Subject: Welding robot arm for our rental cells

We rent out robot welding cells to small metal shops. The machines stay ours, and so do the repair bills. We need a floor-mounted six-axis arm for MIG welding, complete with wire feeder, wire spool and torch. We would take 400 a year. The controller and welding source stand in our own cabinets.

The arm must handle 6 kg at a reach of 1,647 mm, measured to the tool flange. The load's centre of gravity may lie 100 mm in front of the flange and 50 mm off its axis. Every axis should reach at least 130 degrees a second, and the flange should return to a point within ±0.1 mm. Customers weld inside box frames, so the last 400 mm of the arm has to enter windows 250 mm wide. Torch cables get torn there, and we want an end to that.

It runs two shifts a day at up to 40 °C, among spatter and grinding dust. With all its welding kit it may weigh 220 kg at most. The spool's seat must bear 200 N, and the feeder's seat a 150 N tug.

Our cells fix these points:
- four M16 floor studs on a 300 mm square
- tool flange with 62 mm spigot, 44 mm bore and eight M4 on a 56 mm circle
- ISO 544 spools, 50.5 to 53 mm bore and 100 to 103 mm wide
- a 220 V supply of 4.64 kVA

Programming mistakes happen. If an axis hits its end stop at full speed, we want to replace a cheap piece, not a gearbox. Our fitters must also be able to set the zero positions again without measuring equipment.

We aim at 12,000 euros per arm, without cabinets. You are a machine builder with your own machining shop, and we won't fund tooling beyond one or two small moulds.

**Design reasoning**

**What the reach costs at the shoulder**

The second axis, J2, is the hard one. I set it 170 mm in front of the vertical axis J1. The upper arm is 640 mm long. The wrist centre lies 675 mm ahead of the elbow axis and 220 mm above it, or 710 mm away in a straight line. The flange is 127 mm further on. That makes 170 + 640 + 710 + 127 = 1,647 mm.

With J2 directly over J1, the arm itself would have to be 170 mm longer. The payload alone would then load J2 with 6 × 9.81 × 1.747 = 103 N m, against 93 N m now, and the longer arm would add its own weight.

Stretched out and loaded, the arm asks about 600 N m of J2. This is an estimate, to be tested by motor current. A 150 N tug on the feeder adds about 90 N m, so J2 needs 690 N m.

**A torch cable inside the arm**

A cable outside the forearm is cheap, but it is what gets torn in the frames. So the torch cable runs through the middle of J4, the forearm and J6. The cable is 20 mm thick and its rotary coupling 25 mm. The narrowest bore on the way is 26 mm, so a worn cable can be pushed in from behind.

This rules out two layouts for the wrist motors. Behind the elbow, they would need nested drive tubes in the very space that the cable takes. Hung on the fork's flanks, two 60 mm motors would make the forearm 160 + 2 × 60 = 280 mm wide, too much for the window. They lie crosswise inside the forearm's hump instead, each 110 mm long. Belts run down the two prongs under covers, and the width stays at 216 mm.

J5's belt drives a strain wave reducer at the wrist. J6's belt drives a cross shaft on the J5 axis, then a bevel pair, a 28:42 spur pair and a hollow strain wave reducer. J4's motor sits beside its axis and drives a hollow tube by belt. Inside it a tube of 50 mm bore, fixed to the forearm, keeps the cables off the spinning parts.

**Torque, axis by axis**

One arcminute at J2 moves the flange by 1,477 × 0.00029 = 0.43 mm. Ordinary planetary gearboxes, with several arcminutes of play, lose against ±0.1 mm. J1 to J3 get cycloidal reducers whose main bearings also carry the links.

- **J1** lifts nothing, but takes the same size of reducer as J2, since buying 800 of one size a year helps the price. A 1.8 kW motor gives 5.73 × 110 × 0.9 = 567 N m for acceleration.
- **J2:** the same motor would give 5.73 × 121 × 0.9 = 624 N m, less than the 690 needed. A 2 kW motor rated at 2,000 rpm gives 9.55 × 121 × 0.9 = 1,040 N m. The reducer's 780 N m then sets the rating, and a current limit holds the peak at 1,800 N m.
- **J3** has 3.18 × 81 × 0.9 = 232 N m. Payload, forearm and wrist ask about 160 N m, by estimate.
- **J4** has 95 N m and **J5** 30 N m. The payload asks 6 × 9.81 × 0.232 = 14 N m of either, and the wrist's own weight roughly 5 more.
- **J6** has 19 N m, against 6 × 9.81 × 0.05 = 3 N m.

J2 is the slowest axis, at 3,000 rpm × 6 / 121 = 149 degrees a second.

**Links without dies**

Dies for six links are outside the tooling limit, and welded boxes would need jigs and stress relief for every hollow shape. Sand castings need only patterns and core boxes, and cores give the cable ways. They ask for draft, even walls and 3 mm of stock on machined faces.

Base and turret are iron, since weight low down costs the shoulder nothing. Upper arm, elbow, forearm and wrist are aluminium A356, heat-treated to T6. At its waist the upper arm is a closed box, 126 mm wide with 7 to 8 mm walls and a section modulus near 80,000 mm³. J2's full peak gives 1,800,000 / 80,000 = 22.5 MPa there.

Covers are cast too, with 4 mm walls. Brackets are laser-cut steel, and shafts and most torch pieces are turned. The only moulds are two small ones for rubber.

**Feeder and spool**

The feeder stands behind the elbow on an 8 mm plate, so the driven length of wire stays short. The spool sits on a leaning mast of 8 mm plate, screwed to the turret. Its 102 mm wide foot sees 200 N × 160 mm / 1,088 mm³ = 29 MPa in bending. The spool also hangs 199 mm behind the foot's middle and twists it, with 200 N × 199 mm / 2,176 mm³ = 18 MPa of shear. The 50 mm hub takes the whole range of bores and widths asked for, with one hand nut. Feeder and spool are insulated from the frame, because the wire is live.

**When an axis runs into its stop**

J1 to J5 have buffers on spring pins, which start to work 2 to 2.5 degrees past the programmed limits. J1's and J5's are free-standing polyurethane blocks. Those of J2 to J4 lie in narrow grooves with no room to bulge, so they are acetal and crush. J2 brings an estimated 362 J to a buffer of 12.9 cm³, or 28 J/cm³.

Without buffers, J5's castings and reducer would take the blow. Its two blocks stand on the ends of a dog cast onto the wrist, and meet a 10 mm dowel in the fork's left prong. With 6 kg on the flange and its drive counted in, J5 turns an estimated 0.7 kg m². At 270 degrees a second, or 4.71 rad/s, that is 0.7 × 4.71² / 2 = 7.8 J on a block of 1.4 cm³, or 5.6 J/cm³.

The torch stands on a crash sensor that cuts the drives. Its neck has a steel jacket, 18 mm outside and 15 inside, which yields at 355 MPa × 296 mm³ = 105 N m.

**Cables in the rest of the arm**

Seven cables roll in a chain round the base's pedestal. Three 12 mm cables go on to the elbow in one 29 mm hose. It loops freely past J2 and J3 and is clamped inside the upper arm. From a plug under the elbow cover, each motor from J3 on has its own cable. A liner and a silicone boot shut the wrist motors' room against spatter.

**Building and repairing it**

The turret goes onto the base with its J1 reducer already fitted. The upper arm follows, then the elbow, built with its drives on a bench, then forearm and wrist. The elbow's covers, the connector plate, the feeder, the spool and the torch neck come last.

Grease nipples are outside the covers. The belt cover splits in two, so it comes off with the torch cable in place. The encoder batteries sit on a hatch of their own, and are changed with the power on, so that the turn counts are kept. The stop button must be pressed first: it cuts the drives and sets the brakes, but has to leave the encoders their supply. The cabinet is therefore to be wired so that the stop circuit's contactor breaks only the servo stages' motor supply. Their control supply, which feeds the encoders, branches off ahead of it. Each axis has two 3 mm notches. It is at its reference angle when a straight square blade slides from one into the other. That is 0 degrees, but for J2, which is set at −10.

**Check against the brief**

- Reach: met, 1,647 mm.
- Payload of 6 kg: to be tested. By the sums above every axis holds it, but J2's load is an estimate, at 88% of its rating in the worst case.
- Speed: met on five axes, at 163 degrees a second or more. J2 needs 130 × 121 / 6 = 2,622 rpm, above its motor's rated 2,000, so the motor's torque curve must show 600 / (121 × 0.9) = 5.5 N m there.
- ±0.1 mm: to be tested, once suppliers have stated the reducers' lost motion.
- 250 mm window: met, 216 mm over the covers.
- Protected torch cable: not yet met. It still lies open in the fork, where it bows out to a 68 mm radius at the tightest, and for 37 mm between feeder and belt cover. J4 twists it. The crash sensor's thin lead also loops outside, beside the torch. All three places need guards, and the cable's maker must allow that radius and the twist.
- Mass: not shown. The specified mass is 181 kg, but a sum over the links gives about 196 kg, and a full spool of 200 N makes that 216 of 220 kg. The pieces must be summed one by one, and the first arm is to be weighed.
- Seats for spool and feeder: met for steady loads. Bending and twist together make about 43 MPa in the mast's foot. The feeder's plate sees 209 N × 115 mm / 1,152 mm³ = 21 MPa. Their steel yields at 235 MPa. Fatigue from J1's starts and stops is still to be worked out.
- Studs, flange and spools: met, with 18 mm holes on a 300 mm square, a 62 mm spigot, 44 mm bore, eight M4 on 56 mm, and the 50 mm hub.
- Supply: to be tested. The motors' ratings add up to 5.6 kW, and axes that start together can peak together, so the controller must cap their sum at 4.64 kVA. The mean draw is estimated at under 400 W.
- Heat, dust and two shifts: to be tested, after a sum of the reducers' life.
- Cheap piece after a crash: to be tested on J1 to J5, where J2's buffer has little in reserve. What it can absorb must first be worked out and set against the blow plus the motor's push; if it falls short, it needs more volume. J6 needs none, since the rotary coupling lets it turn on without meeting a stop.
- Zero setting: met, with a plain steel blade.
- Tooling: open. The two rubber moulds fit the limit, but patterns and core boxes for 14 castings exceed it. Our price must carry them, or the buyer be asked.
- 12,000 euros: not costed. Sand castings, laser-cut plates, one reducer size for J1 and J2, and one motor type for J5 and J6 serve it, but a priced parts list is needed before release.

Three further weak spots stay open. The hollow J4 reducer needs a 56 mm bore, larger than is usual for its size, and J6's needs 30 mm through its shaft and 40 mm through its output; suppliers must confirm both. J2's motor must be a short type, since the cap leaves only 10 mm behind it. The hose's upper loop tightens to about 70 mm radius when J3 is near +80 degrees; it must be lengthened, unless its cables are rated for that.

design.py (build123d, millimetres) builds the pieces and their assembly, and ends with product, the parts list, where each made piece names the folder of its shop programs. Its other words: bodies: what moves as one, the first standing still; joins: how the copies of a body hold; joints: a tree, each at 0 in the pose drawn; holds_by: the pair that keeps a setting, or hand, or load; couples: gears, screws, belts and cables; cables: drawn only; order: each copy with the way it comes from, and how far; show: about six seconds of the product at work; stands: false if it is held, hung or bolted down; mounted: what a wall, door or bench holds; yearly: how many are made in a year; spec: the ratings, loads, sizes and flows of such a product; drives: what moves each axis; tools: tool points with their payload; unit: two parts of one bought reducer or screw; tolerances: datums, sizes and fits that matter, by piece. Part 1 of 5:

FILE: design.py
"""Six-axis hollow-wrist welding arm, 6 kg payload, 1647 mm reach, with wire feeder, spool and MIG torch.

Each link has its own frame, with X forward, Y to the robot's left and Z up when all axes stand at zero.
An outline is a list of circles (u, v, radius), counter-clockwise, joined by tangents; a negative radius is a hollow curve.
"""

import functools
import math
from typing import NamedTuple

from build123d import *


X, Y, Z = Vector(1, 0, 0), Vector(0, 1, 0), Vector(0, 0, 1)
ADD, CUT, KEEP = Mode.ADD, Mode.SUBTRACT, Mode.INTERSECT


class Holes(NamedTuple):
    """Like holes. Each starts at a point of `at`, where a screw's head bears, and runs `depth` against `out`."""
    at: list
    out: Vector
    d: float
    depth: float
    kind: str = "plain"  # plain or tapped, both through; blind tapped; reamed, for a dowel; drilled blind, for a spring pin
    sink: tuple = ()  # counterbore above the start: diameter, height

    def thread(self, d, depth, kind="blind"):
        """The holes of the piece under these."""
        return Holes([Vector(p) - self.out * self.depth for p in self.at], self.out, d, depth, kind)

    def placed(self, place):
        return self._replace(at=[point(place, p) for p in self.at], out=way(place, self.out))


class Servo(NamedTuple):
    frame: float
    stator: float
    brake: float
    encoder: float
    spigot: float
    spigot_h: float
    circle: float
    screw: float
    flange: float
    shaft: float
    shaft_len: float
    key: float
    rotor: float
    diagonal: float = 0  # over the flange's corners, where these are turned off


class Cycloid(NamedTuple):
    """Heights count from the output face toward the motor."""
    flange: float
    body: float
    output: float
    flange_from: float
    seat: float
    length: float
    motor_face: float
    circle: float
    screw: float
    output_circle: float
    output_screw: float
    pinion: float
    seal: float


def point(place, p):
    return (place * Pos(Vector(p))).position


def way(place, v):
    return point(place, v) - place.position


def spot(at, out=Z, x=None):
    """The place at a point, with its Z along out."""
    return Plane(Vector(at), x_dir=x or (Y if abs(out.X) > 0.99 else X - out * out.X), z_dir=out).location


def polar(r, angle, z=0):
    return Vector(r * math.cos(math.radians(angle)), r * math.sin(math.radians(angle)), z)


def ring(d, count, z=0, start=0):
    return [polar(d / 2, start + 360 * k / count, z) for k in range(count)]


def corners(*points):
    """The outline of a polygon whose corners (u, v, radius) are rounded."""
    circles = []
    for before, (u, v, r), after in zip(points[-1:] + points[:-1], points, points[1:] + points[:1]):
        a, b = (Vector(p[0] - u, p[1] - v).normalized() for p in (before, after))
        turning = b.cross(a).Z
        centre = Vector(u, v) + (a + b) * (r / abs(turning))
        circles.append((centre.X, centre.Y, math.copysign(r, turning)))
    return circles


def oblong(u0, u1, v0, v1, r):
    return corners((u0, v0, r), (u1, v0, r), (u1, v1, r), (u0, v1, r))


def sector(r0, r1, half, r):
    """A piece of a ring, by the angle half to each side of U, with rounded corners."""
    def corner(at, side):
        centre = polar(at, side * (half - math.degrees(math.asin(r / at))))
        return centre.X, centre.Y, r

    return [corner(r0 + r, -1), corner(r1 - r, -1), (0, 0, r1), corner(r1 - r, 1), corner(r0 + r, 1), (0, 0, -r0)]


# ---- Standards: ISO 261 pitches, ISO 273 clearance holes, ISO 4762 heads and keys, DIN 6885 keyway depths
PITCH = {3: 0.5, 4: 0.7, 5: 0.8, 6: 1.0, 8: 1.25, 10: 1.5, 12: 1.75, 14: 2.0, 16: 2.0}
TAP_DRILL = {3: 2.5, 4: 3.3, 5: 4.2, 6: 5.0, 8: 6.8, 10: 8.5, 12: 10.2, 14: 12.0}
CLEAR = {3: 3.4, 4: 4.5, 5: 5.5, 6: 6.6, 8: 9, 10: 11, 12: 13.5, 14: 15.5}
HEAD = {3: (5.5, 2.5), 4: (7, 3), 5: (8.5, 4), 6: (10, 5), 8: (13, 6), 10: (16, 8), 12: (18, 10), 14: (21, 12), 16: (24, 14)}
KEYWAY = {4: 1.8, 5: 2.3, 6: 2.8}
KEY_W, KEY_L, KEY_SEAT = 4, 16, 2.5  # DIN 6885 A
KEY_OUTLINE = [(side * (KEY_L - KEY_W) / 2, 0, KEY_W / 2) for side in (-1, 1)]
PIN_D, PIN_L = 2, 16  # spring pins ISO 8752
PLAY = 0.04  # off the shaft, on spigots and slip fits
TIGHT, SNUG = 0.015, 0.009  # interference of a bearing's inner ring, and of one on a small shaft
EASY = 0.01  # outer rings slide into H6 seats, so that no fitting force crosses the balls
LEAD = 0.5  # lead-in chamfer
EDGE_BREAK = 0.4  # round the machined faces of the links, where a hand meets them
DRAFT = math.tan(math.radians(1.5))
DRILL_POINT, JOBBER_POINT = (math.tan(math.radians(90 - angle / 2)) for angle in (140, 118))
COVER_ANGLE = 2
STOCK = 3  # on the machined faces of castings
PRINT = 25  # a room runs so far out through its opening

SHOULDER_OUT, SHOULDER_UP = 170, 465
ARM_LENGTH, ELBOW_RISE, FOREARM_LENGTH, FLANGE_OUT = 640, 220, 675, 127
POSE = {"J1": 0, "J2": -17, "J3": 59.5, "J4": -11, "J5": 17, "J6": -15}
LIMITS = {"J1": (-165, 165), "J2": (-70, 100), "J3": (-80, 80), "J4": (-150, 150), "J5": (-110, 110), "J6": (-360, 360)}
OVERTRAVEL = 2  # from the controller's limit to the hard stop
SHOULDER = Vector(SHOULDER_OUT, 0, SHOULDER_UP)
TUBE = Vector(0, 0, ELBOW_RISE)
BASE = Rot(0, 0, -90)
TURRET = BASE * Rot(0, 0, POSE["J1"])
ARM = TURRET * Pos(SHOULDER) * Rot(0, POSE["J2"], 0)
ELBOW = ARM * Pos(0, 0, ARM_LENGTH) * Rot(0, POSE["J3"], 0)
FOREARM = ELBOW * Pos(FOREARM_LENGTH, 0, ELBOW_RISE) * Rot(POSE["J4"], 0, 0)
WRIST = FOREARM * Rot(0, POSE["J5"], 0)
TOOL = WRIST * Rot(POSE["J6"], 0, 0) * spot(X * FLANGE_OUT, X, -Z)

# ---- Drives: catalogue sizes of their class
SERVO_2000 = Servo(130, 120, 38, 24, 110, 6, 145, 8, 12, 22, 55, 6, 75, 165)
SERVO_1800 = Servo(110, 120, 38, 24, 95, 5, 130, 8, 12, 19, 55, 6, 60)
SERVO_1000 = Servo(80, 105, 35, 20, 70, 3, 90, 6, 8, 19, 35, 6, 44)
SERVO_400 = Servo(60, 82, 30, 18, 50, 3, 70, 5, 7, 14, 30, 5, 32)
SERVO_200 = SERVO_400._replace(stator=62)
LARGE = Cycloid(184, 150, 126, 22, 46, 65, 92, 168, 8, 84, 14, 35, 50)
SMALL = Cycloid(133, 110, 94, 22, 40, 58, 82, 122, 5, 58, 10, 32, 45)
SEAL_WIDTH, GREASE_GAP, PILOT, CASE_SCREWS = 7, 4, 3, 16
J1_FACE, J2_FACE, J3_FACE, J4_FACE, J5_FACE, J6_FACE = 130, -158, -106, 280, -44, 115  # output faces along their axes
J1_DRIVE = spot(Z * J1_FACE)  # in the turret
J2_DRIVE = spot(SHOULDER + Y * J2_FACE, Y)
J2_OUTPUT = spot(Y * J2_FACE, Y)  # in the upper arm
J3_OUTPUT = spot((0, J3_FACE, ARM_LENGTH), Y)
J3_DRIVE = spot(Y * J3_FACE, Y)  # in the elbow
J4_DRIVE = spot(TUBE + X * J4_FACE, -X)
ROOT = J4_FACE - FOREARM_LENGTH
J4_OUTPUT = spot(X * ROOT, -X)  # in the forearm
J5_DRIVE = spot(Y * J5_FACE, -Y)  # in forearm and wrist
J6_DRIVE = spot(X * J6_FACE, -X)  # in the wrist


def case_holes(c):
    return Holes(ring(c.circle, CASE_SCREWS, c.flange_from, 180 / CASE_SCREWS), -Z, CLEAR[c.screw], c.seat - c.flange_from)


def output_holes(c, wall):
    """Two rows of three, through the wall that lies on the output."""
    return Holes([polar(c.output_circle / 2, row + step, -wall) for row in (0, 180) for step in (-38, 0, 38)], -Z, CLEAR[c.output_screw], wall)


def dowel_hole(c):
    return Holes([polar(c.output_circle / 2, 90)], Z, 8, 9, "reamed")


def motor_holes(m):
    return Holes(ring(m.circle, 4, -m.flange, 45), -Z, CLEAR[m.screw], m.flange)


def motor_place(c, turn=0):
    return Pos(0, 0, c.motor_face) * Rot(180, 0, turn)


# Grease goes in by a nipple behind each reducer, crosses its gearing and main bearings, and leaves through the output,
# whose face is bedded in liquid gasket. The outlet's plug is out meanwhile
INLET, OUTLET = 6, 8
FITTING_H = 16  # of the push-in fittings, whose tubes lead the two ports of J1 to the outside


def grease_inlet(at, wall):
    """The nipple's thread, and the way on to the room behind the reducer."""
    return [Holes([(0, 0, 0)], Z, INLET, 8, "blind").placed(at), Holes([(0, 0, 0)], Z, TAP_DRILL[INLET], wall + 2, "drilled").placed(at)]


def grease_outlet(c, wall):
    return Holes([polar(c.output_circle / 2, -90, -wall)], -Z, OUTLET, wall, "tapped", (16, 3))


def drive_holes(c, m, place):
    """What a housing is tapped with for a cycloidal drive."""
    return [case_holes(c).thread(c.screw, 2 * c.screw + 4).placed(place), motor_holes(m).thread(m.screw, m.screw + 8).placed(place * motor_place(c))]


# ---- Hard stops. The buffers of J1 and J5 stand free, and are of polyurethane, 74 Shore D. Those of J2 to J4 lie in grooves, and are crush blocks
# of acetal. A buffer is changed after a hard blow
BUFFER_PIN, BUFFER_PIN_L = 4, 16  # each is pushed onto a spring pin


class Buffer(NamedTuple):
    outline: list
    height: float
    hole: Holes

    @property
    def pin(self):
        return spot(self.hole.at[0], self.hole.out)

    def seats(self, places):
        """The pins' holes in the piece that carries it."""
        return [buffer_hole(self.hole.at[0], -self.hole.out).placed(at) for at in places]


def buffer_hole(at, out, kind="drilled"):
    return Holes([at], out, BUFFER_PIN, BUFFER_PIN_L / 2 + 1, kind)


# J2 and J3: a steel block with a buffer at each end runs in a groove of the upper arm. It lies under four of the reducer's case screws,
# and three spring pins between them take the blow
STOP_SCREWS, STOP_SINK, STOP_CORNER, BUFFER_H = 4, 2, 5, 20
STOP_HALF = STOP_SCREWS * 180 / CASE_SCREWS + 2
BUFFER_ANGLE = 28
STOP_PINS = {LARGE: (8, 40), SMALL: (6, 30)}


def stop_from(c):
    """Block and buffers start at this height; the buffers end under the heads of the case screws."""
    return c.flange_from - c.screw - 1 - BUFFER_H


def stop_outline(c, half=STOP_HALF, gap=0.5, corner=1):
    return sector(c.body / 2 + gap, c.circle - c.body / 2 - gap, half, corner)


def stop_holes(c):
    at, n = case_holes(c).at, STOP_SCREWS // 2
    return Holes([(p.X, p.Y, STOP_SINK) for p in at[-n:] + at[:n]], -Z, CLEAR[c.screw], c.flange_from - STOP_SINK,
                 sink=(math.floor(HEAD[c.screw][0] + 1), STOP_SINK - stop_from(c)))


def stop_pin_holes(c):
    at = [polar(c.circle / 2, k * 360 / CASE_SCREWS, stop_from(c)) for k in (-1, 0, 1)]
    return Holes(at, -Z, STOP_PINS[c][0], c.flange_from - stop_from(c))


def holes_beside_stop(c):
    n = STOP_SCREWS // 2
    return case_holes(c)._replace(at=case_holes(c).at[n:-n])


def arm_buffer(c):
    end = -BUFFER_ANGLE / 2
    return Buffer(stop_outline(c, BUFFER_ANGLE / 2, 1, 2), BUFFER_H, buffer_hole(polar(c.circle / 2, end, BUFFER_H / 2), polar(1, end - 90)))


def arm_buffer_places(c):
    beside = STOP_HALF + BUFFER_ANGLE / 2
    return [Rot(0, 0, beside) * spot(Z * stop_from(c)), Rot(0, 0, -beside) * spot(Z * (stop_from(c) + BUFFER_H), -Z)]


# ---- Earth. Each tinned lug lies on a bare, machined face in contact grease, under a toothed spring washer
LUG_T, LUG_MOUTH, CONTACT_WASHER = 1, Vector(0, 20, -3.2), (6.4, 12, 1.2)
LUG_HOLE = Holes([(0, 0, -LUG_T - CONTACT_WASHER[2])], -Z, 6.4, LUG_T + CONTACT_WASHER[2])
LUG_SEAT, LUG_BOSS = LUG_HOLE.thread(6, 12)._replace(sink=(20, STOCK)), 16

# ---- Base
BASE_R, BASE_TOP, BASE_WALL, BASE_FLOOR = 177, 256, 7, 20
FOOT, FOOT_H, FOOT_PITCH, FOOT_SEAT = 346, 22, 300, 25
SEAT_CUTTER, SEAT_OUT = 110, FOOT / 2 + 14
BOX_BACK, BOX_HALF, BOX_LOW, BOX_HIGH = -258, 128, 72, 232
PEDESTAL_R, PEDESTAL_WALL = 82, 18
RIM_R, RIM_H = 162, 10  # the rim reaches in so far, as the track of the turret's seal
RATING_PAD = oblong(-254, -222, 91, 145, 3)
DRAIN_BOSS = 18
DRAIN_HOLE = Holes([(0, BASE_R - 1, 55)], Y, OUTLET, DRAIN_BOSS, "tapped", (16, 2))
BASE_EARTH = spot((-220, 101, 106), X)
# J1's stop: the turret's lug meets the nose of a lever on the connector box, which squeezes a buffer against a cast cheek
LEVER = Pos(-236, 0, BASE_TOP)
LEVER_REACH, LEVER_HALF, LEVER_T, LEVER_CORNER = 58, 21, 24, 8
NOSE_CORNER = polar(LEVER_REACH - LEVER_CORNER, math.degrees(math.asin((LEVER_HALF - LEVER_CORNER) / (LEVER_REACH - LEVER_CORNER))))
LEVER_OUTLINE = [(0, 0, LEVER_HALF), (NOSE_CORNER.X, -NOSE_CORNER.Y, LEVER_CORNER), (0, 0, LEVER_REACH), (NOSE_CORNER.X, NOSE_CORNER.Y, LEVER_CORNER)]
PIVOT_D, PIVOT_L, PIVOT_THREAD, PIVOT_THREAD_L, PIVOT_SUNK = 16, 50, 12, 18, 25.8  # shoulder screw ISO 7379
LEVER_HOLE = Holes([(0, 0, LEVER_T)], Z, PIVOT_D, LEVER_T)
PIVOT_HOLE = Holes([(0, 0, -PIVOT_SUNK)], Z, PIVOT_THREAD, 21, "tapped", (PIVOT_D, PIVOT_SUNK)).placed(LEVER)
J1_BUFFER_AT, J1_BUFFER_W, J1_BUFFER_L = 30, 24, 32
J1_BUFFER = Buffer(oblong(-J1_BUFFER_W / 2, J1_BUFFER_W / 2, 0, J1_BUFFER_L, 2), LEVER_T, buffer_hole(Z * LEVER_T / 2, -Y))
STOP_CHEEK, STOP_CHEEK_END, STOP_GAP = oblong(-226, -192, BOX_HIGH - 6, BASE_TOP + LEVER_T + 3, 4), 88, LEVER_HALF + J1_BUFFER_L
J1_BUFFER_PLACES = [LEVER * spot((J1_BUFFER_AT, side * STOP_GAP, 0), Z, -X * side) for side in (-1, 1)]
J1_BUFFER_HOLES = [Holes([(0, STOP_GAP - STOP_CHEEK_END, LEVER_T / 2)], -Y, BUFFER_PIN, STOP_CHEEK_END - STOP_GAP).placed(at) for at in J1_BUFFER_PLACES]
# The J1 cables roll in a chain, which lies round the pedestal; its fixed end, its loop and its moving end stand at these angles
CHAIN_FIXED, CHAIN_LOOP, CHAIN_END = -158, -54, -154
CHAIN_R, CHAIN_BEND, CHAIN_W, CHAIN_H, CHAIN_WALL = 130, 90, 52, 35, 4
CHAIN_MIDDLE = BASE_FLOOR + CHAIN_H / 2 + CHAIN_BEND
CHAIN_FOOT = Rot(0, 0, CHAIN_FIXED) * Pos(CHAIN_R, 0, BASE_FLOOR)
CHAIN_HOLES = Holes([(u, -10, CHAIN_WALL) for u in (-25, 25)], Z, CLEAR[5], CHAIN_WALL)
FLOOR_HOLES = Holes([(i * FOOT_PITCH / 2, j * FOOT_PITCH / 2, FOOT_SEAT) for i in (-1, 1) for j in (-1, 1)], Z, 18, FOOT_SEAT)
JACK_HOLES = Holes([(x, y, 0) for x in (-105, 105) for y in (-160, 160)], -Z, 8, FOOT_H, "tapped")  # for levelling screws
FLOOR_DOWELS = Holes([(158, -110, 0), (-158, 110, 0)], -Z, 12, 12, "reamed")
PANEL = spot((BOX_BACK, 0, (BOX_LOW + BOX_HIGH) / 2), -X, -Y)  # the connector plate
PANEL_W, PANEL_H, PANEL_T, SHEET_T = 250, 154, 4, 3
PANEL_HOLES = Holes([(u, v, PANEL_T) for u in (-105, 0, 105) for v in (-70, 70)], Z, CLEAR[4], PANEL_T)
SOCKETS_AT, SOCKET_W, SOCKET_H = (-82, -26), 35, 82  # size 16B panel housings
SOCKET_HOLES = Holes([(u, v, 4) for u in (-16, 16) for v in (-51.5, 51.5)], Z, CLEAR[4], 4)
SOCKET_DEPTH, SOCKET_FLOOR, SOCKET_TOP = 20, 12, 28
EARTH_HOLE = Holes([(6, -40, 0)], -Z, CLEAR[6], PANEL_T)  # its two faces are masked from the coat
BOARD_AT, BOARD_W, BOARD_H, BOARD_T, BOARD_LIFT, BOARD_PLUG = 68, 90, 80, 1.6, 8, 31
BOARD_OUTLINE = oblong(-BOARD_W / 2, BOARD_W / 2, -BOARD_H / 2, BOARD_H / 2, 3)
BOARD_HOLES = Holes([(u, v, BOARD_T) for u in (-39, 39) for v in (-34, 34)], Z, 3.4, BOARD_T)
CELL_AT = 20
CELL_PEGS = Holes([(23.25 * side, v - 6 * side) for v in (-CELL_AT, CELL_AT) for side in (-1, 1)], Z, 2.6, BOARD_T)  # AA holders
HATCH = Pos(BOARD_AT, 0, PANEL_T)  # it carries the board, so that cells are changed with power on and the sockets stay shut in
HATCH_HOLES = Holes([(u, v, SHEET_T) for u in (-40, 40) for v in (-49, 49)], Z, CLEAR[4], SHEET_T)
BOARD = PANEL * HATCH * Pos(0, 0, SHEET_T - BOARD_LIFT) * Rot(180, 0, 0)

# ---- Turret
DISC_R, DISC_LOW, DISC_TOP, BOSS_R = 174, 259, 276, 98
HOUSE_TOP, HOUSE_HALF, HOUSE_WALL = 345, 110, 12
HOUSE = corners((70, -HOUSE_HALF, 16), (73, 0, 400), (70, HOUSE_HALF, 16), (-100, HOUSE_HALF, 24), (-160, 45, 24), (-163, 0, 60),
                (-160, -45, 24), (-100, -HOUSE_HALF, 24))
NECK = corners((30, -84, 16), (130, -84, 26), (148, 0, 120), (132, 72, 26), (30, 72, 16))
NECK_FLARE = [(270, -8), (295, -1), (330, 0), (365, -2), (430, -7)]
NECK_BACK = [(80, -120), (77, 0), (80, 120)]
J2_LUG, J2_LUG_END = oblong(262, 284, SHOULDER_UP - 20, SHOULDER_UP + 20, 3), -67
BARREL_R, BARREL_BORE, BARREL_END, CAP_H = 102, 89, 80, 50
HOOD_H = 70
GUARD_AT, GUARD_D, GUARD_BORE, GUARD_LEN = -124, 45, 40, 20
POWER_CABLE, TRUNK_CABLE, ENCODER_CABLE = 11, 12, 5
# Each loom's place in the guard tube and in the chain, and its diameter; the thickest lie on the outside of the chain's loop
LOOMS = dict(zip(("J2 power", "J1 power", "wrist power", "elbow power", "arm signals", "J2 encoder", "J1 encoder"),
                 zip(ring(25, 5, start=54) + ring(6, 2), [(-14, -6), (14, -6), (14, 6), (0, 6), (-14, 6), (-3, -4), (3, -4)],
                     2 * [POWER_CABLE] + 3 * [TRUNK_CABLE] + 2 * [ENCODER_CABLE])))
CHAIN_DRIVER, DRIVER_AT = Rot(0, 0, CHAIN_END + 4) * Pos(0, 0, DISC_LOW), (113, 131)  # the chain's moving end hangs under the disc
DRIVER_HOLES = Holes([(r, 0, 11) for r in DRIVER_AT], Z, CLEAR[5], 11, sink=(10, 3))
V_RING_D, V_RING_H, V_RING_W, V_GROOVE = 322, 6.5, 8, 8  # a V-ring in a groove of the disc shuts the gap to the base
J1_PORT = Holes([(0, SERVO_1800.frame / 2 + 7, J1_FACE + LARGE.motor_face)], Z, INLET, LARGE.motor_face - LARGE.length - GREASE_GAP, "tapped")
J1_INLET = Holes([(-54, HOUSE_HALF, 322)], Y, INLET, HOUSE_WALL, "tapped")
J2_INLET = J2_DRIVE * Rot(0, 0, 360 / CASE_SCREWS - 180) * spot((BARREL_R + 1, 0, LARGE.length + 3), X)  # midway between two case screws
GLAND_PLATE = spot((-24, -113, 310), -Y)
GLAND_PLATE_W, GLAND_PLATE_H, GLAND_SEAT, GLAND_THREAD = 78, 54, 92, 32
GLAND_HOLES = Holes([(u, v, SHEET_T) for u in (-32, 32) for v in (-20, 20)], Z, CLEAR[4], SHEET_T)
# Eye bolts in these four holes carry the robot, folded to J2 -45 and J3 80, with its weight between them
LIFT_HOLES = Holes([(89, side * 125, DISC_TOP) for side in (-1, 1)], Z, 10, 21, "tapped", (25, 5))
REAR_LIFT_HOLES = Holes([(-86, side * 136, DISC_TOP + 15) for side in (-1, 1)], Z, 10, 19, "blind", (30, STOCK + 1))  # an eye DIN 580 turns in 45
J1_LUG_END = 192

# ---- Upper arm. It bows outward: (radius, y and height of the apex) of its outer and its inner face; both are crowned
ARM_OUTER, ARM_INNER, ARM_CROWN_R, ARM_WALL = (1000, -252, 240), (1000, -165, 255), 520, 7
ARM_TOP_R, ARM_WAIST, ARM_WAIST_AT, ARM_FLANK_R = 77, 63, 400, 1900
ARM_OUTLINE = [(0, 0, BARREL_R + 0.5), (ARM_WAIST + ARM_FLANK_R, ARM_WAIST_AT, -ARM_FLANK_R),
               (0, ARM_LENGTH, ARM_TOP_R + 0.5), (-ARM_WAIST - ARM_FLANK_R, ARM_WAIST_AT, -ARM_FLANK_R)]
LOWER_POCKET = [(0, 0, 79), (0, 72, 34)]
UPPER_POCKET = [(0, ARM_LENGTH, 55), (0, 548, 26)]
J2_WALL, J3_WALL, SEAM = 18, 14, 2
J2_WASHER, J3_WASHER = (15, 24, 2.5), (10.5, 18, 1.6)  # ISO 7092; the output screws are drawn to 60 and 30 kN
CLIP_PADS = [(148, -256), (472, -235)]  # height, face
HOSE = 29  # the braided sleeve round the three trunk cables
HOSE_BOSSES = [spot((0, -230, 118), Y), spot((0, -201, 503), Y)]  # inside the arm; each pair carries a saddle that clamps the hose
SADDLE_W, SADDLE_H, SADDLE_T, TIE_SEAT = 70, 36, 12, 11
TIE_HOLES = Holes([(x, 0, -TIE_SEAT) for x in (-30, 30)], -Z, CLEAR[5], TIE_SEAT, sink=(11, 7))
# The upper saddle stands further down the arm on a bent bracket, so that J3's travel is spread over 385 mm of hose
STRAP_HEAD, STRAP_KNEE, STRAP_BEND, STRAP_ANGLE, STRAP_TAIL, STRAP_W, STRAP_T = 8, 24, 8, 12, 80, 76, 5
STRAP_LEG = Pos(0, STRAP_KNEE, -STRAP_BEND) * Rot(-STRAP_ANGLE, 0, 0) * Pos(0, 0, STRAP_BEND)
UPPER_SADDLE = STRAP_LEG * Pos(0, STRAP_TAIL - STRAP_HEAD, STRAP_T)
SADDLE_HOLES = Holes([(x, 0, -STRAP_T) for x, _, _ in TIE_HOLES.at], -Z, CLEAR[5], STRAP_T)
STRAP_TAPPED = TIE_HOLES.thread(5, STRAP_T, "tapped")
ARM_EARTH = spot((0, -140, 548), Y, Z)

# ---- Elbow
STRUT_HALF, ELBOW_R, ELBOW_LEFT, ELBOW_BACK, ELBOW_FRONT, TUBE_R = 64, 76, 68, 65, 260, 86
SIDE_BOX = corners((256, 282, 9), (158, 282, 9), (135, 160, 9), (164, 102, 9), (224, 102, 9), (256, 122, 9))
SIDE_BOX_ROOM = corners((245, 271, 5), (167, 271, 5), (170, 240, 5), (147, 162, 5), (171, 113, 5), (221, 113, 5), (245, 128, 5))
SIDE_BOX_END, SIDE_COVER_H = -148, 80
ELBOW_GLAND = spot((149.5, SIDE_BOX_END, 131), Vector(-2, 0, -1).normalized(), -Y) * Rot(0, COVER_ANGLE, 0) * Pos(42, 0, 0)
JUNCTION = spot((192, SIDE_BOX_END, 216), -Y)  # the arm's cables plug into a size 10B housing under the elbow cover
JUNCTION_H, JUNCTION_PLUG_L, JUNCTION_PLUG_TOP = 62, 73, 64
JUNCTION_HOLES = Holes([(u, v, 4) for u in (-16, 16) for v in (-41.5, 41.5)], Z, CLEAR[4], 4)
ELBOW_EARTH = JUNCTION * Pos(36, -41, 0) * Rot(0, 180, 0)
J3_INLET = J3_DRIVE * spot((-ELBOW_R - 3, 0, SMALL.length + 3), -X)
TOP_PADS, TOP_PAD_H, TOP_PAD_HALF = [(112, 136), (180, 204)], 309, 70
FEEDER_SEAT = 88
ELBOW_CAP_H, BELT_COVER_H = 78, 68
BELT_COVER = [(0, ELBOW_RISE, 63), (-51, 101, 12), (51, 101, 12)]
J4_FLANGE, J4_BODY, J4_RING, J4_BORE, J4_LENGTH = 160, 134, 110, 56, 68
J4_CASE_HOLES = Holes(ring(148, 12, 10, 15), -Z, CLEAR[5], 10, sink=(9.5, 5))
J4_OUTPUT_HOLES = Holes(ring(78, 8, -12, 22.5), -Z, CLEAR[6], 12)
J4_INPUT_HOLES = Holes(ring(77, 4, J4_LENGTH + 5, 45), Z, CLEAR[4], 5)
# A dowel in the reducer's case runs in a groove of the forearm, which has a buffer at each end
J4_STOP, J4_STOP_R, J4_PIN, J4_PIN_L, J4_GROOVE, J4_GROOVE_DEPTH, J4_BUFFER_L = Rot(0, 0, 90), 63.5, 10, 22, 11, 10, 16
J4_MEETS = LIMITS["J4"][1] + OVERTRAVEL
J4_SWEEP = J4_MEETS + 2 * math.degrees(math.asin((J4_BUFFER_L + J4_PIN / 2) / 2 / J4_STOP_R))
J4_STOP_HOLE = Holes([(J4_STOP_R, 0, 5)], -Z, J4_PIN, J4_PIN_L / 2, "reamed").placed(J4_STOP)
J4_GROOVE_FLOOR = J4_OUTPUT * J4_STOP * Pos(0, 0, PILOT - J4_GROOVE_DEPTH)
J4_BUFFER = Buffer([(0, 0, 5), (J4_BUFFER_L - 1, -3, 1), (J4_BUFFER_L - 1, 3, 1)], J4_GROOVE_DEPTH - 1, buffer_hole((0, 0, 0), -Z, "plain"))
J4_BUFFER_PLACES = [J4_GROOVE_FLOOR * spot(polar(J4_STOP_R, side * J4_SWEEP), Z, polar(1, side * J4_MEETS) - polar(1, side * J4_SWEEP)) for side in (-1, 1)]
J4_BEARING = (65, 85, 10)  # 6813
J4_SEAT_DEPTH = J4_BEARING[2] + 1.5  # the reducer locates the drive tube, so this bearing floats in its seat
J4_CLIP_GROOVE, J4_CLIP_GROOVE_W, J4_CLIP_T, J4_CLIP_W = 62, 2.65, 2.5, 6.3  # a circlip DIN 471, 65, keeps it on the drive tube
PASSAGE, PASSAGE_WALL, PASSAGE_LEN = 50, 2, 262  # the guard tube stands 4 proud of the spinning drive tube
LOOM_Y, LOOM_Z, WRIST_LOOM, TORCH_CABLE, FEEDER_CABLE, FEEDER_CABLE_Y = 51, 177, 7, 20, 7, -46
LOOM_HOLES = Holes([(ELBOW_BACK, side * LOOM_Y, LOOM_Z) for side in (-1, 1)], -X, 16, 24, "drilled")
WRIST_LOOMS_AT = {side: polar((PASSAGE - WRIST_LOOM) / 2, -40 + 14 * side) for side in (-1, 1)}  # in the guard tube
# The loom guide stands over the J4 pulley. Its legs wall the cables off from the belt, and its bell mouth leads them into the guard tube
SHIELD_FROM, SHIELD_TO, SHIELD_LOW, SHIELD_FOOT, BELL_R = 28, 31, 167, 4, 4
SHIELD_LEG = [(42.5, SHIELD_LOW), (44.5, SHIELD_LOW), (49, 202), (47, 202)]
SHIELD_HOLES = Holes([(ELBOW_BACK - SHIELD_FOOT, side * 53, 196) for side in (-1, 1)], -X, CLEAR[4], SHIELD_FOOT)

# ---- Forearm; its frame lies in the wrist centre
FORK_IN, FORK_SEAT, FORK_OUT, COVER_H, NOSE_R, FORK_ROOT = 60, 70, 80, 28, 54, -152
FORK = [(0, 0, NOSE_R), (-14, 65.5, -12), (-262, -456, 560), (-343, 94, 9), (-350, 29, 9), (-340, -481, -500), (-64, -70.5, -40)]
HUMP_CROWN = 5
CONE = [(72, ROOT - PILOT), (72, -372), (63, -275), (55, -200), (54, -173), (48, -169), (40, -168)]
# The torch cable passes the motors' room in a liner, which is wide enough for its coupling; a boot shuts the tunnel's mouth round it
TUNNEL_R, BOOT_AT, BOOT_BEAD, LINER_D, LINER_BORE, LINER_FROM, LINER_TO = 47, -179, 2.5, 32, 28, ROOT + 4, -181
J5_MOTOR_X, J6_MOTOR_X, WRIST_MOTOR_Z = -294, -222, 60
J5_FLANGE, J5_BODY, J5_RING = 93, 72, 50
J5_CASE_HOLES = Holes(ring(82, 8, 30, 22.5), Z, CLEAR[4], 4, sink=(8, 4))
J5_OUTPUT_HOLES = Holes(ring(27, 6, -12, 30), -Z, CLEAR[5], 12, sink=(10, 16))
SEAT_SPIGOT, SEAT_FLANGE, SEAT_CIRCLE, SEAT_TOP, SEAT_BOSS = 46, 70, 58, 76, 79
SEAT_HOLES = Holes(ring(SEAT_CIRCLE, 3, SEAT_TOP), Z, CLEAR[4], SEAT_TOP - FORK_SEAT)
SEAT_JACKS = Holes(ring(SEAT_CIRCLE, 3, SEAT_TOP, 60), Z, 4, SEAT_TOP - FORK_SEAT, "tapped")  # its own screws jack it out
CROSS = spot((0, 0, 0), Y)

# ---- Belt drives, HTD 5M; heights count from the motor's face
BELT_PITCH, BELT_W, BELT_BACK, PITCH_LINE, GROOVE_W, GROOVE_DEPTH = 5, 9, 1.7, 0.57, 3.2, 2.2
TEETH_FROM, TEETH_TO, RIM_T, HUB_END = 11, 22, 1.5, 31
SET_SCREW_AT = 27
PLATE_T, PLATE_WASHER = 5, (4.3, 12, 1)  # ISO 7093, hardened: it bridges the slot
MOTOR_PLATE = corners((47, -31, 5), (47, 31, 5), (-32, 31, 5), (-48, 8, 5), (-48, -8, 5), (-32, -31, 5))
PLATE_HOLES = Holes([(39, 20, PLATE_T), (39, -20, PLATE_T), (-39, 0, PLATE_T)], Z, CLEAR[4], PLATE_T)
WRIST_SLIDE, J4_SLIDE = X * 1.5, Y * 2  # a motor plate slides so far each way, along its belt
J4_MOTOR = spot((ELBOW_BACK, 0, ELBOW_RISE - 87), -X, -Y)
J4_PULLEY = spot(TUBE + X * ELBOW_BACK, -X, Z)
J5_MOTOR = spot((J5_MOTOR_X, -FORK_SEAT, WRIST_MOTOR_Z), -Y)
J6_MOTOR = spot((J6_MOTOR_X, FORK_SEAT, WRIST_MOTOR_Z), Y, -X)
J5_PULLEY, J6_PULLEY = spot(-Y * FORK_SEAT, -Y), spot(Y * FORK_SEAT, Y)


class Pulley(NamedTuple):
    """It has a key and a set screw, or, with no key, a cross pin."""
    teeth: int
    bore: float
    key: float
    hub: float
    on_motor: bool

    @property
    def tip(self):
        return round(self.teeth * BELT_PITCH / math.tau - PITCH_LINE, 2)


PULLEY_42, PULLEY_56 = Pulley(42, 14, 5, 32, True), Pulley(56, 64, KEY_W, 78, False)
PULLEY_24, PULLEY_32, PULLEY_CROSS = Pulley(24, 14, 5, 30, True), Pulley(32, 12, 4, 28, False), Pulley(24, 8, 0, PIN_L, False)

# ---- Wrist
WRIST_R, WRIST_BACK, WRIST_FRONT, CHANNEL, CHEEK_R, WRIST_LEFT, GEAR_FLOOR = 57, 56, 88, 18, 32, 58, 68
CHEEK = [(0, 0, CHEEK_R + 2), (70, -40, 5), (70, 40, 5)]
# J5's stop: a dowel in the left prong runs between two buffers, which stand on the ends of a dog cast onto the wrist
J5_STOP_R, J5_PIN, J5_PIN_L, J5_BUFFER_R, J5_BUFFER_W, J5_BUFFER_L, J5_BUFFER_T = 44, 10, 28, 40, 12, 16, 8
J5_DOG_R, J5_DOG_TOP = 48, WRIST_LEFT - 1
J5_DOG_HALF = 180 - LIMITS["J5"][1] - OVERTRAVEL - math.degrees(math.asin((J5_BUFFER_L + J5_PIN / 2) / J5_STOP_R))
J5_STOP_HOLE = Holes([(-J5_STOP_R, FORK_OUT, 0)], Y, J5_PIN, FORK_OUT - FORK_IN, "reamed")
J5_BUFFER = Buffer(oblong(-J5_BUFFER_W / 2, J5_BUFFER_W / 2, 0, J5_BUFFER_L, 1.5), J5_BUFFER_T, buffer_hole(Z * J5_BUFFER_T / 2, -Y))
J5_BUFFER_PLACES = [CROSS * spot(polar(J5_BUFFER_R, side * J5_DOG_HALF, J5_DOG_TOP - J5_BUFFER_T), Z, polar(side, side * J5_DOG_HALF))
                    for side in (-1, 1)]
J5_BEARING, SHAFT_BEARING = (30, 42, 7), (9, 24, 7)  # 6806, 609
CHAMBER = 38
MODULE, PINION_TEETH, WHEEL_TEETH, BACKLASH, GEAR_FROM, GEAR_TO = 1, 28, 42, 0.06, 73, 83
GEAR_OFFSET = MODULE * (PINION_TEETH + WHEEL_TEETH) / 2
PINION = spot(Y * GEAR_OFFSET, X)
PINION_BEARINGS, CROSS_BEARINGS = (26, 63), (57, 70)
# The pinion shaft is located by its front bearing, an F609, whose flange a retainer pinches between two shims; the rear one floats.
# The bevels are set to 0.1 of backlash by sharing out those shims, and by the one under the bearing seat. Shims come in steps of 0.05
SHIM_T, BEARING_FLANGE, BEARING_FLANGE_T, PINION_FLOOR = 0.5, 27, 1.5, PINION_BEARINGS[0] - 2
RETAINER, RETAINER_T, RETAINER_RECESS = PINION * Pos(0, 0, GEAR_FLOOR), 4.5, 2 * SHIM_T + BEARING_FLANGE_T - 0.03
RETAINER_HOLES = Holes([(-10.5, side * 21, RETAINER_T) for side in (-1, 1)], Z, CLEAR[4], RETAINER_T)
RETAINER_OUTLINE, RETAINER_BORES = [circle for u, v, _ in RETAINER_HOLES.at for circle in ((u, v, 5), (0, 0, 16))], (BEARING_FLANGE + 1.5, 22)
BLANKED_HOLE = Holes([(0, 0, 0)], Z, 4, 8, "blind").placed(Rot(0, -28, 0) * spot((NOSE_R, -54, 0), X))  # a thread for a cable clip, in the drum
BEVEL_TEETH, BEVEL_BORE, BEVEL_TOE, BEVEL_BACK, BEVEL_PIN_AT = 20, 6, 7, 20, 14
J6_FLANGE, J6_BODY, J6_NOSE, J6_RING, J6_SLEEVE, J6_BORE = 112, 90, 92, 82, 34, 30
J6_OUTPUT_BORE = 40  # an anvil passes it and backs the wave generator, while the spur wheel is pressed on
J6_GUARD, J6_GUARD_LEN, SLEEVE_ROOM = 29, 75, 7
J6_CASE_HOLES = Holes(ring(102, 10, 13, 18), -Z, CLEAR[4], J6_FACE - WRIST_FRONT - 13)

# ---- Hollow welding flange (62 h7 spigot, 44 bore, 8 x M4 on 56, pin 4 H7) and torch; heights count from the flange's face
FLANGE_T = FLANGE_OUT - J6_FACE
FLANGE_HOLES = Holes(ring(72, 8, -6, 22.5), Z, CLEAR[4], FLANGE_T - 6)
TOOL_HOLES = Holes(ring(56, 8), Z, 4, FLANGE_T, "tapped")
TOOL_PIN = Holes([polar(28, 22.5)], Z, 4, 6, "reamed")
MOUNT_D, DISC_T, SENSOR_FLANGE, SENSOR_END = 76, 24, 46, 92
DISC_HOLES = Holes(ring(56, 4, 12), Z, CLEAR[4], 12, sink=(8, 12))
SENSOR_HOLES = Holes(ring(60, 4, DISC_T + 10, 45), Z, CLEAR[5], 10, sink=(9.5, 12))
SENSOR_PIN = Holes([polar(28, 202.5, DISC_T)], Z, 4, 6, "reamed")
SLEEVE_D, SLEEVE_BORE, SLEEVE_END, CLAMP_AT = 42, 30, 124, 114  # the sensor's sprung sleeve, which takes the torch body
TORCH_FROM, TORCH_END, NUT_FROM, NUT_TO, TORCH_THREAD = 94, 167, 150, 176, 33
TORCH_KEY = spot((0, SLEEVE_BORE / 2 - KEY_SEAT, (TORCH_FROM + SLEEVE_END) / 2), Y, Z)
CONTACT_FROM, CONTACT_STEM, CONTACT_D, CONTACT_SEAT = TORCH_FROM - 0.5, 16, 24, 122
CONTACT_CONE, CONE_FROM, CONE_TO, CONE_SLOPE = 7, 132, 142, 0.2  # the nut draws the neck's plug into this cone, which passes the current
# A steel jacket carries the neck, and is bent with the copper tube and its PTFE sleeve inside. Its collar lies in the torch body, insulated from the plug
PLUG_NOSE, PLUG_END, JACKET_BORE, JACKET_FROM, JACKET_TO, NECK_COLLAR_END, NECK_PIN_AT = 12, 146, 15, 148, -9, 170, 163
NECK_D, NECK_TUBE, NECK_BORE, NECK_FROM, NECK_BEND_AT, NECK_R, NECK_ANGLE, NECK_TAIL = 18, 12, 6, 136, 190, 80, 30, 24
NECK_END = Pos(NECK_R, 0, NECK_BEND_AT) * Rot(0, NECK_ANGLE, 0) * Pos(-NECK_R, 0, NECK_TAIL)
NOZZLE_D, COLLAR_H, NOZZLE_FROM, NOZZLE_END, HOLDER_FROM, HOLDER_END = 20, 16, 18, 80, -6, 48
SWIVEL_D, SWIVEL_FROM, SWIVEL_SEAM = 25, 31, 73  # the torch cable's rotary coupling lies inside the sensor
# The sensor's pair plugs into the coupling through a window, once the torch is in; a lock nut holds the coupling's socket toward it
LEAD_OUT, LEAD_WINDOW, LEAD_PLUG, LEAD_SOCKET, LEAD_FLOOR, LEAD_END, LOCK_NUT_H = spot(Z * 78, polar(1, 30)), 13, 8, 5, 7, 26, 5
STUD_FROM = CONTACT_FROM - LOCK_NUT_H - 2

# ---- Wire feeder, in the elbow's frame
FEEDER_BACK, FEEDER_FRONT, FEEDER_RIGHT, FEEDER_SPLIT, FEEDER_LEFT, FEEDER_LOW, FEEDER_TOP = -298, -40, -130, -18, 44, 112, 310
BRACKET_T = 8
FEEDER_DRIVE, EURO_WALL, EURO_END, EURO_THREAD, EURO_PLUG_LEN = -195, -135, -115, 33, 46  # rolls and Euro socket lie behind the door
BRACKET_HOLES = Holes([(x, y, FEEDER_SEAT + BRACKET_T) for x in (-42, -20) for y in (-40, 40)], Z, CLEAR[8], BRACKET_T)
FEET_HOLES = Holes([(x, y, FEEDER_SEAT) for x in (-260, -110) for y in (-105, 5)], -Z, CLEAR[6], BRACKET_T)

# ---- Spool and its mast, in the turret's frame
MAST_Y, MAST_T, MAST_BEND, MAST_SEAT, MAST_FOOT, MAST_LEAN = 228, 8, 12, 330, (-40, 62), 37
MAST_LENGTH, MAST_TIP_W, MAST_TAB, MAST_TOE = 630, 28, 110, 116
BRUSHED = 0.3  # the break of its cut edges
MAST_KNEE = MAST_SEAT + MAST_T + MAST_BEND
MAST = Pos(MAST_FOOT[1], MAST_Y, MAST_KNEE + 6) * Rot(0, -MAST_LEAN, 0)  # Z runs up its front edge
MAST_HOLES = Holes([(x, y, MAST_SEAT + MAST_T) for x in (-22, 40) for y in (127, 149)], Z, CLEAR[6], MAST_T)
SPARE_HOLES = Holes([(-44, 0, 405), (-73, 0, 369)], -Y, CLEAR[8], MAST_T).placed(MAST)
GUIDE = MAST * Pos(-MAST_TIP_W / 2, 84, MAST_LENGTH + MAST_BEND + MAST_T)
BUSH_D, BUSH_T = 14, 2  # two flanged bushes insulate the coupling, and the live wire in it, from the mast
SPOOL = spot((-188, MAST_Y + MAST_T, 630), Y)
SPOOL_D, SPOOL_W, SPOOL_BORE, SPOOL_FROM, AXLE_D, HUB_FROM = 270, 100, 52, 34, 20, 18
HUB_D, HUB_THREAD = 50, 48  # for spools to ISO 544, bore 50.5 to 53 and 100 to 103 wide
SPOOL_TO, BRAKE_AT = SPOOL_FROM + SPOOL_W, 112
DRIVE_PIN_AT = 44.5  # the spool's driving hole to ISO 544

# ---- Covers: thin castings on a rim, held by M4 screws in flutes; the forearm's two are bedded in liquid gasket
COVER_WALL, COVER_SEAT, COVER_EDGE, FLUTE = 4, 8, 7, 9


class Cover(NamedTuple):
    """The outline lies across axis at height rim; the cover rises from there by height, which may be negative."""
    outline: list
    axis: Vector
    rim: float
    height: float
    screws: list
    edge: float = COVER_EDGE
    side: int = 0  # a half cover lies on this side of Y

    @property
    def out(self):
        return self.axis * math.copysign(1, self.height)

    @property
    def holes(self):
        seats = [across(self.axis, self.rim).from_local_coords(p) + self.out * COVER_SEAT for p in self.screws]
        return Holes(seats, self.out, CLEAR[4], COVER_SEAT, sink=(8, 1))


def across(axis, height):
    """The sketch plane across X (u, v = y, z), Y (x, z) or Z (x, y)."""
    return Plane.YZ.offset(height) if axis == X else Plane.XZ.offset(-height) if axis == Y else Plane.XY.offset(height)


FORK_SCREWS = [(-342, 97.5), (-160, 89), (-35, 54), (-62, -24.5), (-190, 3.5), (-349, 25.5)]
TURRET_HOOD = Cover(HOUSE, Z, HOUSE_TOP, HOOD_H, [(x, y) for x in (36, -84) for y in (-104.5, 104.5)], 10)
SHOULDER_CAP = Cover([(SHOULDER_OUT, SHOULDER_UP, BARREL_R - 1)], Y, BARREL_END, CAP_H,
                     [(SHOULDER_OUT + p.X, SHOULDER_UP + p.Y) for p in ring(191, 3)], 10)
ELBOW_COVER = Cover(SIDE_BOX, Y, SIDE_BOX_END, -SIDE_COVER_H, [(250.5, 202), (249.5, 275.5), (157.5, 249), (205, 107.5)], 5)
ELBOW_CAP = Cover([(0, 0, ELBOW_R - 3)], Y, ELBOW_LEFT, ELBOW_CAP_H, [(p.X, p.Y) for p in ring(135, 3, start=90)], 10)
REAR_COVER = Cover(BELT_COVER, X, ELBOW_BACK, -BELT_COVER_H, [(-41, 260.5), (41, 260.5), (-55.5, 96.5), (55.5, 96.5)])
# The belt cover's halves come off sideways, past the feeder and with the torch cable in place
REAR_RIGHT, REAR_LEFT = (REAR_COVER._replace(side=side, screws=[p for p in REAR_COVER.screws if p[0] * side > 0]) for side in (-1, 1))
RIGHT_COVER = Cover(FORK, Y, -FORK_OUT, -COVER_H, FORK_SCREWS)
LEFT_COVER = Cover([(0, 0, 44), (-185, 56.5, 41), (-268, 85, 14), (-268, 35, 14)], Y, FORK_OUT, COVER_H,
                   [(-276.5, 60), (-140, 80.5), (-50, 54.5), (-62, -24.5), (-190, 7)], 12)

# ---- Zero marks: each axis is mastered where a straight 3 mm square blade slides from one of its notches into the other. That is at 0, but for J2
J2_MASTERED_AT = -10
MARK_L, MARK_W, MARK_T, MARK_NOTCH, NOTCH_L, NOTCH_H = 32, 12, 8, 3, 20, 7
MARK_HOLES = Holes([(u, 0, MARK_T) for u in (-11, 11)], Z, CLEAR[4], MARK_T)
MARK_PINS, MARK_PIN_L = Holes([(u, 0, MARK_T) for u in (-5, 5)], Z, 3, MARK_T), 12  # two spring pins locate each block
MARK_PAD = oblong(-MARK_L / 2, MARK_L / 2, -MARK_W / 2, MARK_W / 2, 2)
J2_MARK_R = BARREL_R + 3
TURRET_MARK = spot(SHOULDER + Vector(J2_MARK_R, -103, 0), X, Z)
ARM_MARK = Rot(0, -J2_MASTERED_AT, 0) * spot((J2_MARK_R, -122, 0), X, Z)
J4_BLADE_R = J4_FLANGE / 2 + 1  # the blade passes over the reducer's flange

ELBOW_MARKS = [spot((88, -STRUT_HALF + 1, 0), -Y, Z), spot((ELBOW_FRONT, -J4_BLADE_R - MARK_W / 2, ELBOW_RISE), X, Z)]
FOREARM_MARK = spot((ROOT + 13, MARK_T - MARK_NOTCH - J4_BLADE_R, 0), -Y, Z)
# Where there is no block, the notch is milled in. These are the floors; on J1, J5 and J6 one notch runs across the joint
J1_NOTCH = spot((0, DISC_R - MARK_NOTCH, DISC_LOW), Y, Z)
ARM_NOTCH = J3_OUTPUT * Pos(ARM_TOP_R + NOTCH_L / 2 - 4, 0, SMALL.seat - SEAM - 4)  # J3
J5_NOTCH = spot((0, 2 - FORK_IN, MARK_NOTCH - NOSE_R), -Z, Y)
J6_NOTCH = spot((J6_NOSE / 2 - MARK_NOTCH, 0, -FLANGE_T / 2), X, Z)  # in the tool's frame


def mark_holes(at, kind="blind", depth=10):
    return [MARK_HOLES.thread(4, depth, kind).placed(at), MARK_PINS.thread(MARK_PINS.d, MARK_PIN_L / 2 + 1, "drilled").placed(at)]


# ---- Features


def spans(outline, inset=0):
    """For each circle of an outline: where its arc starts, its middle, and where it ends."""
    normals = []
    for (u, v, r), (p, q, s) in zip(outline, outline[1:] + outline[:1]):
        normals.append(math.degrees(math.atan2(q - v, p - u) - math.acos(round((r - s) / math.hypot(p - u, q - v), 12))))
    arcs = []
    for (u, v, r), a, b in zip(outline, normals[-1:] + normals[:-1], normals):
        swing = (b - a) % 360 if r > 0 else -((a - b) % 360)
        arcs.append([Vector(u, v) + polar(r - inset, a + swing * share) for share in (0, 0.5, 1)])
    return arcs


def section(outline, axis, height, inset=0):
    with BuildSketch() as sketch:
        if len(outline) == 1:
            with Locations(outline[0][:2]):
                Circle(outline[0][2] - inset)
        else:
            arcs = spans(outline, inset)
            with BuildLine():
                for arc, following in zip(arcs, arcs[1:] + arcs[:1]):
                    ThreePointArc(*arc)
                    if arc[2] != following[0]:
                        Line(arc[2], following[0])
            make_face()
    return across(axis, height).location * sketch.face()


def polygon(points):
    with BuildSketch() as sketch:
        Polygon(*points, align=None)
    return sketch.face()


def pad(outline, axis, start, end, mode=ADD, at=Location(), inset=0):
    """Extrudes an outline along an axis."""
    return extrude(at * section(outline, axis, start, inset), end - start, dir=way(at, axis), mode=mode)


def prism(points, axis, start, end, mode=ADD, at=Location()):
    """Extrudes a polygon along an axis."""
    return extrude(at * across(axis, start).location * polygon(points), end - start, dir=way(at, axis), mode=mode)


def block(x0, x1, y0, y1, z0, z1, mode=ADD, at=Location()):
    return prism([(x0, y0), (x1, y0), (x1, y1), (x0, y1)], Z, z0, z1, mode, at)


def taper(outline, axis, levels, mode=ADD, ruled=True):
    """Lofts an outline through levels (height, inset)."""
    return loft([section(outline, axis, *level) for level in levels], ruled=ruled, mode=mode)


def drafted(outline, axis, start, end, mode=ADD):
    """An outline that has its true size at start and end, and grows toward the parting at height 0."""
    return taper(outline, axis, [(start, 0), (0, -DRAFT * max(-start, end)), (end, 0)], mode)


def turn(profile, at=Location(), mode=ADD):
    """Revolves a closed profile of (radius, height) about the Z of a place."""
    return revolve(at * Plane.XZ.location * polygon(profile), Axis(at.position, way(at, Z)), mode=mode)


def round_body(profile, at=Location(), mode=ADD):
    """The same for a profile that is closed along the axis."""
    return turn([(0, profile[0][1]), *profile, (0, profile[-1][1])], at, mode)


def rod(d, start, end, at=Location(), mode=ADD):
    return round_body([(d / 2, start), (d / 2, end)], at, mode)


def bore(d, mouth, floor, at=Location()):
    """A seat with a lead-in at its mouth."""
    round_body([(d / 2 + LEAD, mouth), (d / 2, mouth + math.copysign(LEAD, floor - mouth)), (d / 2, floor)], at, CUT)


def steps(start, *lengths):
    """A profile from (diameter, end height) pairs."""
    profile = []
    for d, end in lengths:
        profile += [(d / 2, start), (d / 2, end)]
        start = end
    return profile


def drilled_depth(h):
    """How far the drill's full diameter goes."""
    return h.depth + (3 * PITCH[h.d] if h.kind == "blind" else 1.5 if h.kind == "reamed" else 0)


def drill(*patterns):
    tools = []
    for h in patterns:
        profile = [(h.sink[0] / 2, h.sink[1]), (h.sink[0] / 2, 0)] if h.sink else []
        profile += [(h.d / 2, 0), (h.d / 2, -h.depth)]
        tip = -h.depth - (h.kind == "drilled") * h.d / 2 * JOBBER_POINT
        if h.kind in ("blind", "reamed"):
            core = (TAP_DRILL[h.d] if h.kind == "blind" else h.d - 0.2) / 2
            profile += [(core, -h.depth), (core, -drilled_depth(h))]
            tip = -drilled_depth(h) - core * DRILL_POINT
        tool = turn([(0, profile[0][1]), *profile, (0, tip)], mode=Mode.PRIVATE)
        tools += [spot(p, h.out) * tool for p in h.at]
    if tools:
        add(tools, mode=CUT)


def cycloid_seat(c, m, at):
    """A housing's bores for the reducer's spigot, the pinion's seal and the motor's spigot."""
    floor = c.length + GREASE_GAP
    bore(c.body, c.seat, floor, at)
    bore(c.seal, floor, floor + SEAL_WIDTH, at)
    rod(c.seal - 6, floor, c.motor_face, at, CUT)
    bore(m.spigot, c.motor_face, c.motor_face - m.spigot_h - 1, at)


def drive_room(c, m, at, stock):
    """Shapes a room round a cycloidal drive: the motor's raised seat, and the bores as they are cored."""
    side = m.frame / 2 - 12
    seat = [(0, -side - 17, 9), (side, -side, 12), (side, side, 12), (0, side + 17, 9), (-side, side, 12), (-side, -side, 12)]
    pad([(0, 0, m.diagonal / 2)] if m.diagonal else seat, Z, c.motor_face - 6, c.motor_face + stock, CUT, at)
    round_body(steps(c.seat - PRINT, (c.body - 7, c.length), (c.seal - 12, c.motor_face + 8)), at)


def mark_seat(at):
    """The flat under a zero mark."""
    pad([(-MARK_L / 2, 0, 8), (MARK_L / 2, 0, 8)], Z, 0, 6, CUT, at)


def free_edges(piece, at):
    """The outer edges of the flat face at a place, but for those along a wall."""
    out = way(at, Z)
    level = [face for face in piece.faces().filter_by(Plane(at)) if abs((face.center() - at.position).dot(out)) < 0.01]
    face = min(level, key=lambda face: face.distance_to(at.position))
    return face.outer_wire().edges().filter_by(lambda edge: piece.distance_to(edge @ 0.5 + out) > 0.5)


def break_edges(builder, *places):
    for at in places:
        chamfer(free_edges(builder.part, at), EDGE_BREAK)


def cut_notch(at):
    pad([(side * NOTCH_L / 2, 0, MARK_NOTCH / 2) for side in (-1, 1)], Z, 0, NOTCH_H, CUT, at)


# ---- Links. A body is the casting's outside and a room its hollow; stock is what the foundry leaves on machined faces.

PEDESTAL_HOLES = output_holes(LARGE, PEDESTAL_WALL).placed(J1_DRIVE)._replace(sink=(24, 3))
J1_OUTLET, CHAIN_TAPPED = grease_outlet(LARGE, PEDESTAL_WALL).placed(J1_DRIVE), CHAIN_HOLES.thread(5, BASE_FLOOR, "tapped").placed(CHAIN_FOOT)
BASE_HOLES = [FLOOR_HOLES, JACK_HOLES, FLOOR_DOWELS, PEDESTAL_HOLES, dowel_hole(LARGE).placed(J1_DRIVE), PANEL_HOLES.thread(4, 10).placed(PANEL),
              PIVOT_HOLE, J1_OUTLET, DRAIN_HOLE, CHAIN_TAPPED, LUG_SEAT.placed(BASE_EARTH)]
BASE_RIM, BOLT_SEATS = spot((BASE_R, 0, BASE_TOP)), [spot((x, y, FOOT_SEAT)) for x, y, _ in FLOOR_HOLES.at]
STOP_FACES = [LEVER * spot((J1_BUFFER_AT, side * STOP_GAP, LEVER_T / 2), -Y * side) for side in (-1, 1)]


@functools.cache
def base_body(stock=0):
    with BuildPart() as body:
        rod(2 * BASE_R, -stock, BASE_TOP + stock)
        with BuildPart() as foot:
            drafted(oblong(-FOOT / 2, FOOT / 2, -20, FOOT_H - 3, 3), Y, -FOOT / 2, FOOT / 2)
            pad(oblong(-FOOT / 2 - 6, FOOT / 2 + 6, -FOOT / 2 - 1, FOOT / 2 + 1, 28), Z, -stock, 40, KEEP)
        for x, y, _ in FLOOR_HOLES.at:
            taper(oblong(x - 17, x + 17, 8, FOOT_SEAT + STOCK, 2), Y, [(math.copysign(168, y), 0), (0, -168 * DRAFT)])
        drafted(oblong(BOX_BACK - 12, -60, BOX_LOW, BOX_HIGH, 4), Y, -BOX_HALF, BOX_HALF)
        taper(RATING_PAD, Y, [(1 - BOX_HALF, 0), (-BOX_HALF - 1.5, 0.5)])
        drafted(STOP_CHEEK, Y, -STOP_CHEEK_END, STOP_CHEEK_END)
        drafted(oblong(BOX_BACK + 3, LEVER.position.X + 20, BOX_HIGH - 6, BASE_TOP + STOCK + 1, 3), Y, -LEVER_HALF - 3, LEVER_HALF + 3)
        block(-300, BOX_BACK - stock, -200, 200, 0, 300, CUT)
    return body.part


@functools.cache
def base_room(stock=0):
    """The cable trough, the connector box, the hollow of the pedestal, and the gap for the stop lever"""
    inner = BASE_R - BASE_WALL
    with BuildPart() as room:
        round_body([(PEDESTAL_R - 3, J1_FACE + PILOT + stock), (PEDESTAL_R, J1_FACE - 8), (PEDESTAL_R + 2, BASE_FLOOR + 6),
                    (PEDESTAL_R + 8, BASE_FLOOR), (inner - 6, BASE_FLOOR), (inner, BASE_FLOOR + 6), (inner, BASE_TOP - RIM_H - 8),
                    (RIM_R, BASE_TOP - RIM_H), (RIM_R, BASE_TOP + PRINT)])
        pad(oblong(-BOX_HALF + 10, BOX_HALF - 10, BOX_LOW + 16, BOX_HIGH - 16, 8), X, BOX_BACK - PRINT, -100)
        rod(2 * PIVOT_D, -PIVOT_SUNK - PIVOT_HOLE.depth, 0, LEVER, CUT)
        rod(22, -DRAIN_BOSS, 0, spot(DRAIN_HOLE.at[0], Y), CUT)
        pad([(0, 0, LUG_BOSS / 2), (0, -20, LUG_BOSS / 2)], Z, 1 - STOCK, 22, CUT, BASE_EARTH)
        block(-PRINT, 50, stock - STOP_GAP, STOP_GAP - stock, stock, LEVER_T + PRINT, at=LEVER)
        pad([(0, DRAIN_HOLE.at[0][2], 10)], Y, PEDESTAL_R - 20, PEDESTAL_R + 10)  # for the drain's tube
        ceiling = J1_FACE - PEDESTAL_WALL - 2
        round_body([(PEDESTAL_R - 8, -PRINT), (PEDESTAL_R - 10, ceiling - 6), (PEDESTAL_R - 16, ceiling)])
    return room.part


def make_base():
    with BuildPart() as base:
        add(base_body())
        add(base_room(), mode=CUT)
        break_edges(base, BASE_RIM, PANEL, LEVER)
        for x, y, _ in FLOOR_HOLES.at:
            pad([(x, math.copysign(SEAT_OUT, y), SEAT_CUTTER / 2)], Z, FOOT_SEAT, FOOT_SEAT + 12, CUT)
        break_edges(base, *BOLT_SEATS, *STOP_FACES)
        bore(LARGE.output, PILOT, 0, J1_DRIVE)
        cut_notch(J1_NOTCH)
        drill(*BASE_HOLES, *J1_BUFFER_HOLES)
    return base.part


TURRET_DRIVES = [(SERVO_1800, J1_DRIVE), (SERVO_2000, J2_DRIVE)]
TURRET_JIG_HOLES = [LIFT_HOLES, REAR_LIFT_HOLES, GLAND_HOLES.thread(4, 10).placed(GLAND_PLATE), DRIVER_HOLES.placed(CHAIN_DRIVER), J1_INLET,
                    *grease_inlet(J2_INLET, BARREL_R + 1 - LARGE.body / 2)]
